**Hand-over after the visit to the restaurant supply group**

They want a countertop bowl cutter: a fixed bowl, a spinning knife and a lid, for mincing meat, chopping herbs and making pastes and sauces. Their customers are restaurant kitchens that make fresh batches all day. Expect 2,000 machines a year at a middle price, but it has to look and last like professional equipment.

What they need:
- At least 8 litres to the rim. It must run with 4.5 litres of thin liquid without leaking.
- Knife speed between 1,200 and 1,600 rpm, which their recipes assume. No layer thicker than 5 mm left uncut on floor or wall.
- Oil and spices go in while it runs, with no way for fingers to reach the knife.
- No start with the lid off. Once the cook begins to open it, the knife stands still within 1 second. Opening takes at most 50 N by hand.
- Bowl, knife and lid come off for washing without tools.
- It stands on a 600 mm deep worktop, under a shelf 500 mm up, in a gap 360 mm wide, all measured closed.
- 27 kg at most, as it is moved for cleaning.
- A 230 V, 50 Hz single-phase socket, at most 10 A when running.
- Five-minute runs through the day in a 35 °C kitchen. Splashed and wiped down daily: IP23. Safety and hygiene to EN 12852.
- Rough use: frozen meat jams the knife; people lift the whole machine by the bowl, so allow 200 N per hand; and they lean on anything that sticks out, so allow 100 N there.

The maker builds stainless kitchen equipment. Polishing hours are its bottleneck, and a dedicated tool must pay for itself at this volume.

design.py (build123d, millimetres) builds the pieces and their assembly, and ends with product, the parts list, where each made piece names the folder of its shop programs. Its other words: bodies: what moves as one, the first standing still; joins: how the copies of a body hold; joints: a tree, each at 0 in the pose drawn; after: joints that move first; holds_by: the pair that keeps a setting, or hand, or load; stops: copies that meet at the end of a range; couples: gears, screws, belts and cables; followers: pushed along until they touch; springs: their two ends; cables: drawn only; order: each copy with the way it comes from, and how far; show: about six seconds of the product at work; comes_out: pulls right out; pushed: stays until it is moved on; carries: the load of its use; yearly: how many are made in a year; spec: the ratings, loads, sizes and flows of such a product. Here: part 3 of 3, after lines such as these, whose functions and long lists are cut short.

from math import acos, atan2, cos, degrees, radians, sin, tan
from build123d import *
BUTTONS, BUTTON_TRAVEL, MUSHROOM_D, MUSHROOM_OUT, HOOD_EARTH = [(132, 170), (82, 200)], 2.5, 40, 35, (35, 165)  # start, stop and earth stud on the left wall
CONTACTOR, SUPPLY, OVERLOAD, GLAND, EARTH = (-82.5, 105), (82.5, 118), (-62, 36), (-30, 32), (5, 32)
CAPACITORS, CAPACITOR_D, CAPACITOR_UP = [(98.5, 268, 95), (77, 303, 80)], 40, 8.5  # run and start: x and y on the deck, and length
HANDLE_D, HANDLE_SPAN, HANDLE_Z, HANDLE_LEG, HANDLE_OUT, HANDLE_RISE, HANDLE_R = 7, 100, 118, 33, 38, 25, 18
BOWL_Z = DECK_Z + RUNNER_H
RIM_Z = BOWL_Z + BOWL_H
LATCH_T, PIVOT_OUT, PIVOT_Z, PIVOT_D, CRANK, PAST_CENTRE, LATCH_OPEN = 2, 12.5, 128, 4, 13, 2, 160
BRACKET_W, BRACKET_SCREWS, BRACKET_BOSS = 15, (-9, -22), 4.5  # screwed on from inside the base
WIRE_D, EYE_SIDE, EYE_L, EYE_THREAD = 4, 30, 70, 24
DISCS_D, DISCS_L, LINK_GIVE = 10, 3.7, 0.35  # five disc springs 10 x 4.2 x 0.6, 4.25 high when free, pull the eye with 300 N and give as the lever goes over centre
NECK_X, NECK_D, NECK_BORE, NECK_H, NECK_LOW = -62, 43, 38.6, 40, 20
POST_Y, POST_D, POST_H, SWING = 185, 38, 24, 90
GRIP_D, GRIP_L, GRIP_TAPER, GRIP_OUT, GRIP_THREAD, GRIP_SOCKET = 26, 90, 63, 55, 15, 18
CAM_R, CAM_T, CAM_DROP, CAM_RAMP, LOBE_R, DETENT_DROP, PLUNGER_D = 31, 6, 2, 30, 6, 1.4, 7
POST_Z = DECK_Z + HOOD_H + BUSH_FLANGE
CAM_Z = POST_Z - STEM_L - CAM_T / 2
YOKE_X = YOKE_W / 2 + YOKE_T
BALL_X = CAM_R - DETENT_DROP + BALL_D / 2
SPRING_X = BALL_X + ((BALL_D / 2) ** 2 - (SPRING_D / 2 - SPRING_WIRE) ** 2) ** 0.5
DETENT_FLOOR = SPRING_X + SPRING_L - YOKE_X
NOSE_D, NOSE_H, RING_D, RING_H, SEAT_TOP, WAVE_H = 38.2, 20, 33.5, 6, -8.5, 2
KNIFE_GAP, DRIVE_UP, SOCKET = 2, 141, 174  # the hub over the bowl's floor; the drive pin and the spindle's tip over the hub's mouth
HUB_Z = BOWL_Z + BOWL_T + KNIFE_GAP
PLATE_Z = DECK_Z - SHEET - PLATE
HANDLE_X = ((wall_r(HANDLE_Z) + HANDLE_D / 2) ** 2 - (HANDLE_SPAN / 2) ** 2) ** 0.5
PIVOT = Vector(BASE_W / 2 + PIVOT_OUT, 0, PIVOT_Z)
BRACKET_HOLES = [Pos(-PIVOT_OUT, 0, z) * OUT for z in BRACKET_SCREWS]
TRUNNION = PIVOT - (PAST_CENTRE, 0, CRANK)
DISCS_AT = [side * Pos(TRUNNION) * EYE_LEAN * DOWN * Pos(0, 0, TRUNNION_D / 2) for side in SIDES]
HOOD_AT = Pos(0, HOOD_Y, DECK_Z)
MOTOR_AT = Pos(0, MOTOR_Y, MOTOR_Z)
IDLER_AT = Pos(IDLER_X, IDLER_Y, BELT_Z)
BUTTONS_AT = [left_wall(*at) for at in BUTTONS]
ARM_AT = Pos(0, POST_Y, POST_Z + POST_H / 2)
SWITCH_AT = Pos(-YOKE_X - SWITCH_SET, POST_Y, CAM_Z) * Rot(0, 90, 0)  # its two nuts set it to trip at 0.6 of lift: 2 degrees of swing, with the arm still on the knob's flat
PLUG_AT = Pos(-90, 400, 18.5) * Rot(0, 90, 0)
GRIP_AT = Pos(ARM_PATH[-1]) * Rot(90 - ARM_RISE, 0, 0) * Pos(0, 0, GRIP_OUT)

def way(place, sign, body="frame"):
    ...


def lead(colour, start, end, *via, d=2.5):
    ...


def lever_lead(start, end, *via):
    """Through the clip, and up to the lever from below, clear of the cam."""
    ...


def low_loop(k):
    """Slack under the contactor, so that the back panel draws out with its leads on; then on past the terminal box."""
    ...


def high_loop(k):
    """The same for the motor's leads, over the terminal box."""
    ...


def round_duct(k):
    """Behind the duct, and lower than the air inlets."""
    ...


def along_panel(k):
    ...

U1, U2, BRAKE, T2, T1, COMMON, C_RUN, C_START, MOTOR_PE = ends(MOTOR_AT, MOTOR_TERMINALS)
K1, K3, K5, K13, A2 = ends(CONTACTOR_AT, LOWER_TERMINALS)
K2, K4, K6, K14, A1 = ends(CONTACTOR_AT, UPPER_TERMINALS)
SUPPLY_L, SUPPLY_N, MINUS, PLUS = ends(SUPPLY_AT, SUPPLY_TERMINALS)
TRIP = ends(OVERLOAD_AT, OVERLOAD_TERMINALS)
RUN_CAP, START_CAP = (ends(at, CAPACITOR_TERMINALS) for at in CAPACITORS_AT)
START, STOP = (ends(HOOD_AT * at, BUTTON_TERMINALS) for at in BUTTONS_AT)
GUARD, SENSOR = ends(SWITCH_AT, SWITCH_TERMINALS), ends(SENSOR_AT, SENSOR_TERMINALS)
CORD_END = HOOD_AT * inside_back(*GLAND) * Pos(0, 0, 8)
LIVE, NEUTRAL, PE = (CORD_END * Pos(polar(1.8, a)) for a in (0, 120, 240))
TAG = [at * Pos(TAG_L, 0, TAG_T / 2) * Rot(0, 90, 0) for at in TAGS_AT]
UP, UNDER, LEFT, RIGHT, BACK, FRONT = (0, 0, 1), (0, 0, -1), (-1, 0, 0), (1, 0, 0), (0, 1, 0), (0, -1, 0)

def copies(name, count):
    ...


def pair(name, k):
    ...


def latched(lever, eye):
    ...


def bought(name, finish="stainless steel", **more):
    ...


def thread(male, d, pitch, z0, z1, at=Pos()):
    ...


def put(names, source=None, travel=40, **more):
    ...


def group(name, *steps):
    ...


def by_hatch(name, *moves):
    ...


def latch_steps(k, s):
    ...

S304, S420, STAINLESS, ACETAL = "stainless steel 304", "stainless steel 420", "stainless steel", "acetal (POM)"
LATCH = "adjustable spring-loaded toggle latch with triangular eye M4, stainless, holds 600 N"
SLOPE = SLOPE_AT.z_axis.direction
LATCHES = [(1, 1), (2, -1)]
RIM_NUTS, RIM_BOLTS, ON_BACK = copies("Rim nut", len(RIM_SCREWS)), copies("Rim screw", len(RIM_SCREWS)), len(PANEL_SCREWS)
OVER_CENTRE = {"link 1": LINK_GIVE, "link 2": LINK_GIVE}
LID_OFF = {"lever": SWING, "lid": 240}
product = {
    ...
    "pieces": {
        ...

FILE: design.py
        **{name: bought(f"{kind} with M8 stud and insulated leads", "white plastic", material="PP V0", grams=120, threads=[thread(True, 8, 1.25, -length, -length - 12)])
           for name, kind, (_, _, length) in zip(("Capacitor", "Start capacitor"), ("run capacitor 40 uF 450 V", "start capacitor 150 uF 300 V"), CAPACITORS)},
        "Cable clip": bought("self-adhesive cable clamp 19x19 for 2.5 mm", "white plastic", material="PA6"),
        "Gland": bought("GLAND M16", "black plastic"),
        "Gland nut": bought("gland lock nut M16x1.5", "black plastic", material="PA6", threads=[thread(False, 16, 1.5, 0, 5)]),
        "Earth stud": bought("ISO4017 M5x16"),
        "Earth nut": bought("ISO4032 M5"),
        "Earth lock nut": bought("ISO7040 M5"),
        "Earth terminal": bought("ring terminal DIN 46234 5-2.5", "copper", material="copper"),
        "Mains plug": bought("earthed mains plug CEE 7/7 250 V 16 A on cord 3 x 1.5", "black plastic", material="PVC"),

        "Latch bracket": bought(LATCH, material=S304, threads=[thread(False, 4, 0.7, 0, BRACKET_BOSS, at) for at in BRACKET_HOLES]),
        **{name: bought(LATCH, material=S304) for name in ("Latch lever", "Trunnion")},
        "Latch spring": bought(LATCH, material="stainless spring steel 301"),
        "Eye bolt": bought(LATCH, material="stainless spring steel 301", threads=[thread(True, 4, 0.7, EYE_THREAD - EYE_L, -EYE_L)]),
        "Eye nut": bought("ISO10511 M4"),
        "Keeper": bought("catch plate for the toggle latch, hardened stainless, holds 600 N", material=S420),
        "Keeper screw": bought("ISO7045 M4x5"),

        "Latch screw": bought("ISO4762 M4x6"),

        "Magnet": bought("coded magnet 25 x 8 x 12, sealed", "light grey plastic", material="PBT-GF30", grams=10),
    },
    "bodies": {
        "frame": ["Deck-1"],
        "rotor": ["Motor shaft-1", "Motor key-1", "Motor pulley-1", "Set screw-1"],
        "idler": ["Idler-1"],
        "spindle": ["Spindle-1", "Drive pin-1", *copies("Bearing inner", 2), "Slinger-1", "Slinger O-ring-1", "Spindle key-1", "Spindle pulley-1", "Pulley washer-1", "Pulley lock washer-1", "Pulley bolt-1"],
        "knife": ["Knife hub-1", *copies("Blade", 2), "Blade spacer-1", "Knife nut-1"],
        "bowl": ["Bowl-1", "Centre tube-1", *copies("Bowl runner", 2), *copies("Handle", 2), *copies("Keeper pad", 2), *copies("Keeper", 2), *copies("Keeper screw", 4)],
        "lid": ["Lid-1", "Lid liner-1", "Feed tube-1", "Lid knob-1", "Hold down-1", "Lid gasket-1", "Magnet-1"],
        "feed plug": ["Feed plug-1"],
        "lever": ["Post-1", "Arm-1", "Arm nut-1", "Grip-1", "Cam-1", "Cam washer-1", "Cam lock washer-1", "Cam bolt-1", "Earth stud-4", "Earth terminal-9", "Earth lock nut-4"],
        "ball": ["Detent ball-1"], "plunger": ["Switch plunger-1"], "start": ["Start button-1"], "stop": ["Stop button-1"],
        **{f"latch {k}": [f"Latch lever-{k}"] for k, _ in LATCHES},
        **{f"trunnion {k}": [f"Trunnion-{k}", f"Latch spring-{k}"] for k, _ in LATCHES},
        **{f"eye {k}": [f"Eye bolt-{k}", f"Eye nut-{k}"] for k, _ in LATCHES},
    },
    "joins": [
        # TIG seams on base, housing and bowl, tight round locators, tubes, pads and splash guard; the studs are stud welded, the nuts projection welded
        *[[c, "Deck-1", "weld"] for c in ("Skirt-1", "Stiffening plate-1", "Air duct-1", *copies("Foot rail", 2), *copies("Locator", 2), *copies("Capacitor nut", 2))],
        *[[c, "Skirt-1", "weld"] for c in ("Stiffening plate-1", *copies("Foot rail", 2))],
        *[[c, "Stiffening plate-1", "weld"] for c in ("Jack lug-1", *copies("Weld stud", 4), *copies("Locator", 2))],
        *[[c, "Hood shell-1", "weld"] for c in ("Hood top-1", *copies("Hood lug", 4), *pair("Device stud", 3))],
        *[[c, "Hood top-1", "weld"] for c in ("Switch bracket-1", *RIM_NUTS)],
        *[[c, "Back panel-1", "weld"] for c in ("Splash guard-1", *copies("Device stud", 4))],
        *[[f"Hood nut-{k}", f"Hood lug-{k}", "weld"] for k in range(1, 5)],
        *[[f"Foot nut-{k}", f"Foot rail-{(k + 1) // 2}", "weld"] for k in range(1, 5)],
        *[[c, "Bowl-1", "weld"] for c in ("Centre tube-1", *copies("Bowl runner", 2), *copies("Keeper pad", 2), *copies("Handle", 2))],
        ["Feed tube-1", "Lid liner-1", "weld"],
        *[[f"Foot-{k}", f"Foot stud-{k}", "overmould"] for k in range(1, 5)],
        *[[c, "Spindle-1", "press"] for c in (*copies("Bearing inner", 2), "Drive pin-1")],
        ["Lip seal-1", "Bearing housing-1", "press"],
        # Squeezed rubber that grips
        ["Slinger O-ring-1", "Spindle-1", "press"], ["Slinger-1", "Slinger O-ring-1", "press"],
        # Badge and cable clip are self-adhesive, and the magnet is potted in epoxy
        ["Badge-1", "Skirt-1", "glue"], ["Cable clip-1", "Hood top-1", "glue"], ["Magnet-1", "Lid-1", "glue"],
        # Thread locker
        ["Set screw-1", "Motor pulley-1", "glue"], ["Bush nut-1", "Post bush-1", "glue"], ["Detent nut-1", "Detent body-1", "glue"], ["Pulley bolt-1", "Spindle-1", "glue"],
        *[[f"Cover screw-{k}", f"Foot rail-{k}", "glue"] for k in (1, 2)],
    ],
    "joints": [
        {"name": "motor", "type": "hinge", "on": "frame", "moves": "rotor", "at": MOTOR_AT.position, "axis": UP},
        {"name": "spindle", "type": "hinge", "on": "frame", "moves": "spindle", "at": (0, 0, PLATE_Z + SEAT_TOP), "axis": UP},
        {"name": "idler", "type": "hinge", "on": "frame", "moves": "idler", "at": IDLER_AT.position, "axis": UP},
        {"name": "lever", "type": "hinge", "on": "frame", "moves": "lever", "at": (0, POST_Y, POST_Z), "axis": UP, "range": [0, SWING], "holds_by": ["Detent ball-1", "Cam-1"]},
        {"name": "detent", "type": "slide", "on": "frame", "moves": "ball", "at": (BALL_X, POST_Y, CAM_Z), "axis": (1, 0, 0), "range": [0, DETENT_DROP]},
        {"name": "lid switch", "type": "slide", "on": "frame", "moves": "plunger", "at": SWITCH_AT.position, "axis": LEFT, "range": [0, CAM_DROP + 1]},
        *[{"name": n, "type": "slide", "on": "frame", "moves": n, "at": (HOOD_AT * at).position, "axis": RIGHT, "range": [0, BUTTON_TRAVEL]} for n, at in zip(("start", "stop"), BUTTONS_AT)],
        # Shut, the eye's pull holds a latch on its stop 12 degrees past centre; only when it is open does it fall back
        *[{"name": f"latch {k}", "type": "hinge", "on": "frame", "moves": f"latch {k}", "at": (s * PIVOT.X, 0, PIVOT.Z), "axis": (0, -s, 0), "range": [0, LATCH_OPEN], "holds_by": "hand",
           "after": {f"link {k}": LINK_GIVE}} for k, s in LATCHES],
        # An unhooked eye swings freely; bowl, lid, plug and knife are lifted out by hand and fall back on their seats
        *[{"name": f"eye {k}", "type": "hinge", "on": f"latch {k}", "moves": f"trunnion {k}", "at": (s * TRUNNION.X, 0, TRUNNION.Z), "axis": (0, s, 0), "range": [0, 160], "holds_by": "hand"} for k, s in LATCHES],
        *[{"name": f"link {k}", "type": "slide", "on": f"trunnion {k}", "moves": f"eye {k}", "at": at.position, "axis": -at.z_axis.direction, "range": [0, LINK_GIVE]} for k, at in enumerate(DISCS_AT, 1)],
        {"name": "bowl", "type": "slide", "on": "frame", "moves": "bowl", "at": (0, 0, BOWL_Z), "axis": UP, "range": [0, 185], "comes_out": True, "holds_by": "hand",
         "after": {**LID_OFF, "knife": 200, **latched(90, 130)}},
        {"name": "lid", "type": "slide", "on": "bowl", "moves": "lid", "at": (0, 0, RIM_Z), "axis": UP, "range": [0, 240], "comes_out": True, "holds_by": "hand", "after": {"lever": SWING}},
        {"name": "feed plug", "type": "slide", "on": "lid", "moves": "feed plug", "at": (NECK_X, 0, RIM_Z + NECK_H), "axis": UP, "range": [0, 40], "comes_out": True, "holds_by": "hand"},
        {"name": "knife", "type": "slide", "on": "spindle", "moves": "knife", "at": (0, 0, HUB_Z + SOCKET), "axis": UP, "range": [0, 320], "comes_out": True, "holds_by": "hand", "after": LID_OFF},
    ],
    "stops": [
        *[{"joint": "lever", "at": a, "between": ["Cam-1", "Switch bracket-1"]} for a in (0, SWING)],
        *[{"joint": f"latch {k}", "at": 0, "between": [f"Trunnion-{k}", f"Latch bracket-{k}"]} for k, _ in LATCHES],
        *[{"joint": f"link {k}", "at": 0, "between": [f"Eye bolt-{k}", f"Keeper-{k}"]} for k, _ in LATCHES],
    ],
    "couples": [{"follows": "spindle", "drive": "motor", "between": ["Spindle pulley-1", "Motor pulley-1"], "belt": "Belt-1"},
                {"follows": "idler", "drive": "motor", "between": ["Idler-1", "Motor pulley-1"], "belt": "Belt-1", "crossed": True}],
    "followers": [{"joint": "detent", "between": ["Detent ball-1", "Cam-1"], "toward": -1}, {"joint": "lid switch", "between": ["Switch plunger-1", "Cam-1"], "toward": -1},
                  # The eye slides up its hook's flank and then leans where it is left
                  *[{"joint": f"eye {k}", "between": [f"Eye bolt-{k}", f"Keeper-{k}", "Bowl-1", *pair("Keeper screw", k)], "pushed": True} for k, _ in LATCHES]],
    "springs": [{"copy": "Detent spring-1", "from": ["frame", (YOKE_X + DETENT_FLOOR, POST_Y, CAM_Z)], "to": ["ball", (SPRING_X, POST_Y, CAM_Z)]},
                *[{"copy": f"Latch spring-{k}", "from": [f"trunnion {k}", at.position], "to": [f"eye {k}", (at * Pos(0, 0, DISCS_L)).position]} for k, at in enumerate(DISCS_AT, 1)]],
    "cables": [
        {"d": 8, "finish": "black rubber", "through": [way(PLUG_AT, 1), ["frame", (GLAND[0], 405, 70), UP], way(CORD_END * Pos(0, 0, -35), 1), way(CORD_END, 1)]},  # 2 m of cord
        lead("brown", LIVE, TRIP[1], (-42, 312, 163), (-54, 301, 163)),
        lead("brown", TRIP[0], K1, (-64, 298, 192)),
        lead("brown", K1, K5, (-73.5, 308, 204)),
        lead("blue", NEUTRAL, K3, (-42, 322, 188), (-66, 314, 198)),
        lead("brown", SUPPLY_L, K1, *along_panel(0), (-60, 316, 204)),
        lead("blue", SUPPLY_N, K3, *along_panel(1), (-68, 318, 202)),
        *[lead(colour, start, end, *high_loop(k)) for k, (colour, start, end) in enumerate([("brown", K2, U1), ("blue", K4, U2), ("black", K6, BRAKE)])],
        lead("white", COMMON, START_CAP[0], *round_duct(0), (50, 308, 232), (70, 310, 243)),
        lead("white", START_CAP[0], RUN_CAP[0], (92, 295, 252)),
        lead("white", C_RUN, RUN_CAP[1], *round_duct(1), (52, 304, 235), (78, 280, 256)),
        lead("white", C_START, START_CAP[1], *round_duct(2), (48, 311, 225), (60, 308, 238)),
        lead("green", PE, TAG[0], (-28, 324, 185), (-18, 332, 192)),  # the earth leads have the most slack
        lead("green", TAG[1], TAG[3], (38, 334, 190), (50, 330, 165), (30, 328, 143), (-15, 328, 142)),
        lead("green", MINUS, TAG[2], (60, 340, 197), (15, 338, 194), d=2),
        lead("green", TAG[4], MOTOR_PE, (-84, 296, 152)),
        lead("green", TAG[5], TAG[6], (-80, 322, 150), (-108, 285, 146), (-112, 200, 152), (-114, 185, 220)),
        lever_lead(TAG[7], TAG[8], (-100, 195, 326), (-72, 222, 334), (-52, 252, 354)),
        lead("red", PLUS, SENSOR[0], *along_panel(3), *low_loop(0), (-108, 200, 262), (-104, 165, 300), (-102, 159, 342), d=2),
        lead("blue", MINUS, A2, *along_panel(2), (-92, 318, 202), d=2),
        lead("blue", A2, SENSOR[1], *low_loop(1), (-110, 198, 258), (-108, 163, 300), (-106, 159, 345), d=2),
        lead("red", SENSOR[2], GUARD[1], (-103, 168, 360), (-92, 180, 353), d=2),
        lead("red", GUARD[0], STOP[1], (-88, 210, 356), (-76, 224, 356), (-68, 230, 346), d=2),
        lead("red", STOP[0], T1, (-73, 224, 326), (-86, 206, 305), (-100, 200, 268), d=2),
        lead("red", K13, T2, *low_loop(2), (-110, 232, 260), d=2),
        lead("red", T2, START[0], (-100, 236, 276), (-78, 268, 288), (-72, 279, 296), d=2),
        lead("red", A1, START[1], (-104, 292, 278), (-106, 240, 298), (-92, 256, 316), (-73, 276, 316), d=2),
        lead("red", K14, A1, (-96, 308, 272), d=2),
    ],
    "order": [
        put("Deck-1"), put(copies("Capacitor nut", 2), UP), put(copies("Locator", 2), UNDER, 110),
        group("plate", put("Stiffening plate-1"), put("Jack lug-1", LEFT)), put("@plate", UNDER, 110), put(copies("Weld stud", 4), UNDER, 110), put("Skirt-1", UNDER, 110),
        *[step for k in (1, 2) for step in (group(f"rail {k}", put(f"Foot rail-{k}"), put(pair("Foot nut", k), UP)), put(f"@rail {k}", UNDER))], put("Air duct-1", UP),
        group("slinger", put("Slinger-1"), put("Slinger O-ring-1", UP)),
        group("spindle unit", put("Spindle-1"), put(["Bearing inner-1", "Bearing outer-1"], UNDER, 45), put("Bearing spacer-1", UP, 235), put(["Bearing inner-2", "Bearing outer-2"], UP, 215),
              put("Wave washer-1", UP, 200), put("Bearing housing-1", UP, 255), put("Circlip-1", UNDER), put(["Lip seal-1", "Deck O-ring-1"], UP, 190), put("@slinger", UP, 170), put("Drive pin-1", RIGHT, 70)),
        put("@spindle unit", UNDER, 290), put(copies("Flange washer", 4), UNDER, 100), put(copies("Flange nut", 4), UNDER, 100),
        put("Spindle key-1", path=[(10, 0, 0), (0, 0, -45)]), *[put(c, UNDER, 50) for c in ("Spindle pulley-1", "Pulley washer-1", "Pulley lock washer-1", "Pulley bolt-1")],
        put("Earth stud-2", path=[(0, 0, -20), (-30, 0, 0), (0, 0, -100)]), *[put(c, UP, 120) for c in ("Earth nut-2", *copies("Earth terminal", 6)[3:], "Earth lock nut-2")],
        put("Jack screw-1", path=[(32, 0, 0), (0, 0, -50)]), put("Jack nut-1", path=[(-25, 0, 0), (0, 0, -50)]), put("Idler bolt-1", path=[(0, 0, 46), (-64, 0, 0), (0, -40, 0), (0, 0, -105)]),
        group("motor", put(["Motor-1", "Motor shaft-1"]), put("Motor key-1", RIGHT, 80), put("Motor pulley-1", UNDER), put("Set screw-1", RIGHT, 80)),
        put("@motor", UP, 285), *[put(copies(f"Motor {name}", 4), UNDER, 75) for name in ("lock washer", "screw")],
        put("Belt-1", in_place="wound"),  # endless: laid on slack, and tensioned by the jack screw before the idler's nut is tightened
        *[put(c, UNDER, 50) for c in ("Idler spacer-1", ["Idler-1", "Idler hub-1"], "Idler nut-1")],
        group("housing",
              group("top", put("Hood top-1"), put(RIM_NUTS[:ON_BACK], FRONT, 200), put(RIM_NUTS[ON_BACK:], -SLOPE, 300), put("Switch bracket-1", UNDER)), put("@top"),
              group("shell", put("Hood shell-1"), put(pair("Device stud", 3), BACK, 200)), put("@shell", UNDER, 245),
              *[step for k in range(1, 5) for step in (group(f"lug {k}", put(f"Hood lug-{k}"), put(f"Hood nut-{k}", UP)), put(f"@lug {k}", UNDER))],
              *[put(c, path=[(0, 35, 0), (0, 0, -245)]) for c in ("Safety switch-1", pair("Device nut", 3))],
              put("Post bush-1", UP), put(["Cable clip-1", "Bush nut-1"], UNDER, 245),
              group("interlock", put(["Lid switch-1", "Switch plunger-1"]), put("Switch nut-1", RIGHT)),
              by_hatch("@interlock", (-18, 0, 0), (0, 0, -24), (40, 0, 0)), by_hatch("Switch nut-2", (12, 0, 0), (0, 0, -15)), put("Post-1", UP),
              group("cam", put("Cam-1"), put("Earth stud-4", UP), put("Earth terminal-9", UNDER), put("Earth lock nut-4", UNDER)),
              *[by_hatch(c, (0, 0, -15)) for c in ("@cam", "Cam washer-1", "Cam lock washer-1", "Cam bolt-1", "Detent nut-1")],
              *[by_hatch(f"Detent {name}-1", (28, 0, 0), (0, 0, -24), (-20, 0, 0)) for name in ("ball", "spring", "body")],
              put(["Start switch-1", "Start button-1"], LEFT, 50), put(["Stop switch-1", "Stop button-1"], LEFT, 50), put("Earth stud-3", LEFT),
              *[put(c, path=[(60, 0, 0), (0, 0, -220)]) for c in (copies("Button nut", 2), "Earth nut-3", *pair("Earth terminal", 4), "Earth lock nut-3")]),
        # The housing is lifted over the motor and bedded in silicone for good, and its leads are joined through the back; leads and sealant are no steps here
        put("@housing", UP, 205), put(copies("Hood lock washer", 4), UNDER, 115), put(copies("Hood screw", 4), UNDER, 115),
        put(copies("Capacitor lock washer", 2), path=[(0, 0, 30), (-3, 100, 0)]),
        put("Capacitor-1", path=[(0, 0, 30), (0, 40, 0), (-20, 0, 0), (0, 70, 0)]), put("Start capacitor-1", path=[(0, 0, 30), (0, 70, 0)]),
        group("back", put("Back panel-1"), put(copies("Device stud", 4), FRONT), put("Splash guard-1", BACK),
              put(["Contactor-1", "Power supply-1", "Overload-1"], FRONT), put(["Panel nut-1", "Gland-1", "Earth stud-1"], BACK, 50),
              *[put(c, FRONT, 60) for c in ([*copies("Device nut", 4), "Gland nut-1", "Earth nut-1"], *copies("Earth terminal", 3), "Earth lock nut-1")]),
        put("Panel gasket-1", BACK), put("@back", BACK, 60), put(RIM_BOLTS[:ON_BACK], BACK), put("Mains plug-1", BACK),
        *[put(c, SLOPE, 120) for c in ("Hatch gasket-1", "Hatch-1", RIM_BOLTS[ON_BACK:])],
        group("bowl", put("Bowl-1"), put("Centre tube-1", UNDER, 120), put(copies("Bowl runner", 2), UNDER), put(["Handle-1", "Keeper pad-1"], RIGHT), put(["Handle-2", "Keeper pad-2"], LEFT),
              put("Keeper-1", RIGHT), put("Keeper-2", LEFT), put(pair("Keeper screw", 1), RIGHT), put(pair("Keeper screw", 2), LEFT)),
        put("@bowl", UP, 270),
        *[step for latch in LATCHES for step in latch_steps(*latch)],  # each is screwed on and set while it is open, then closed
        put("Bottom cover-1", UNDER), put(copies("Cover screw", 2), UNDER),
        *[step for k in range(1, 5) for step in (group(f"foot {k}", put(f"Foot stud-{k}"), put(f"Foot-{k}", UNDER)), put(f"@foot {k}", UNDER))],
        put("Badge-1", FRONT),
        group("knife", put("Knife hub-1"), *[put(c, UP, 170) for c in ("Blade-1", "Blade spacer-1", "Blade-2", "Knife nut-1")]), put("@knife", UP, 270),
        group("lid", put("Lid liner-1"), put("Feed tube-1", UNDER), put("Lid gasket-1", UNDER), put("Lid-1", UP, 45), put("Magnet-1", UNDER), put("Lid knob-1", UP), put("Hold down-1", UNDER)),
        put("@lid", UP, 150), put("Feed plug-1", UP),
        group("arm", put("Arm-1"), put("Arm nut-1", BACK), put("Grip-1", GRIP_AT.z_axis.direction)),
        put("@arm", path=[(0, -17, 0), (0, 0, 40)]),  # screwed in with the post turned aside, then swung onto the lid
    ],
    "show": [
        {"move": {"start": BUTTON_TRAVEL}, "seconds": 0.2}, {"move": {"start": 0, "motor": 2880}, "seconds": 1.5, "steady": True},
        {"move": {"stop": BUTTON_TRAVEL}, "seconds": 0.2}, {"move": {"stop": 0, "lever": SWING}, "seconds": 0.8},
        {"move": {"lid": 240}, "seconds": 0.8}, {"move": {"knife": 220}, "seconds": 1},
        {"move": OVER_CENTRE, "seconds": 0.1}, {"move": {"latch 1": 90, "latch 2": 90}, "seconds": 0.7}, {"move": latched(90, 130), "seconds": 0.4}, {"move": {"bowl": 100, "knife": 320}, "seconds": 0.9},
    ],
    "carries": [{"on": ["Bowl-1"], "newtons": 60}],
    "spec": {"volts": 230, "watts": 1950, "ip": 23, "grams": 27000,  # 1,950 W drawn for 1,500 at the shaft
             "loads": [{"joint": "spindle", "newton_metres": 19}, {"joint": "lever", "newtons": 100},  # a stalled knife, and a hand's full force
                       {"on": "Handle-1", "newtons": 200, "way": UP, "at": (HANDLE_X + HANDLE_OUT, 0, BOWL_Z + HANDLE_Z + HANDLE_LEG + HANDLE_RISE)},
                       {"on": "Grip-1", "newtons": 100, "way": UP, "at": (ARM_AT * GRIP_AT * Pos(0, 0, GRIP_L / 2)).position}],
             "work": [{"drive": "motor", "by": "motor", "out": "spindle", "newtons": 7100, "rated": 5100}]},
}
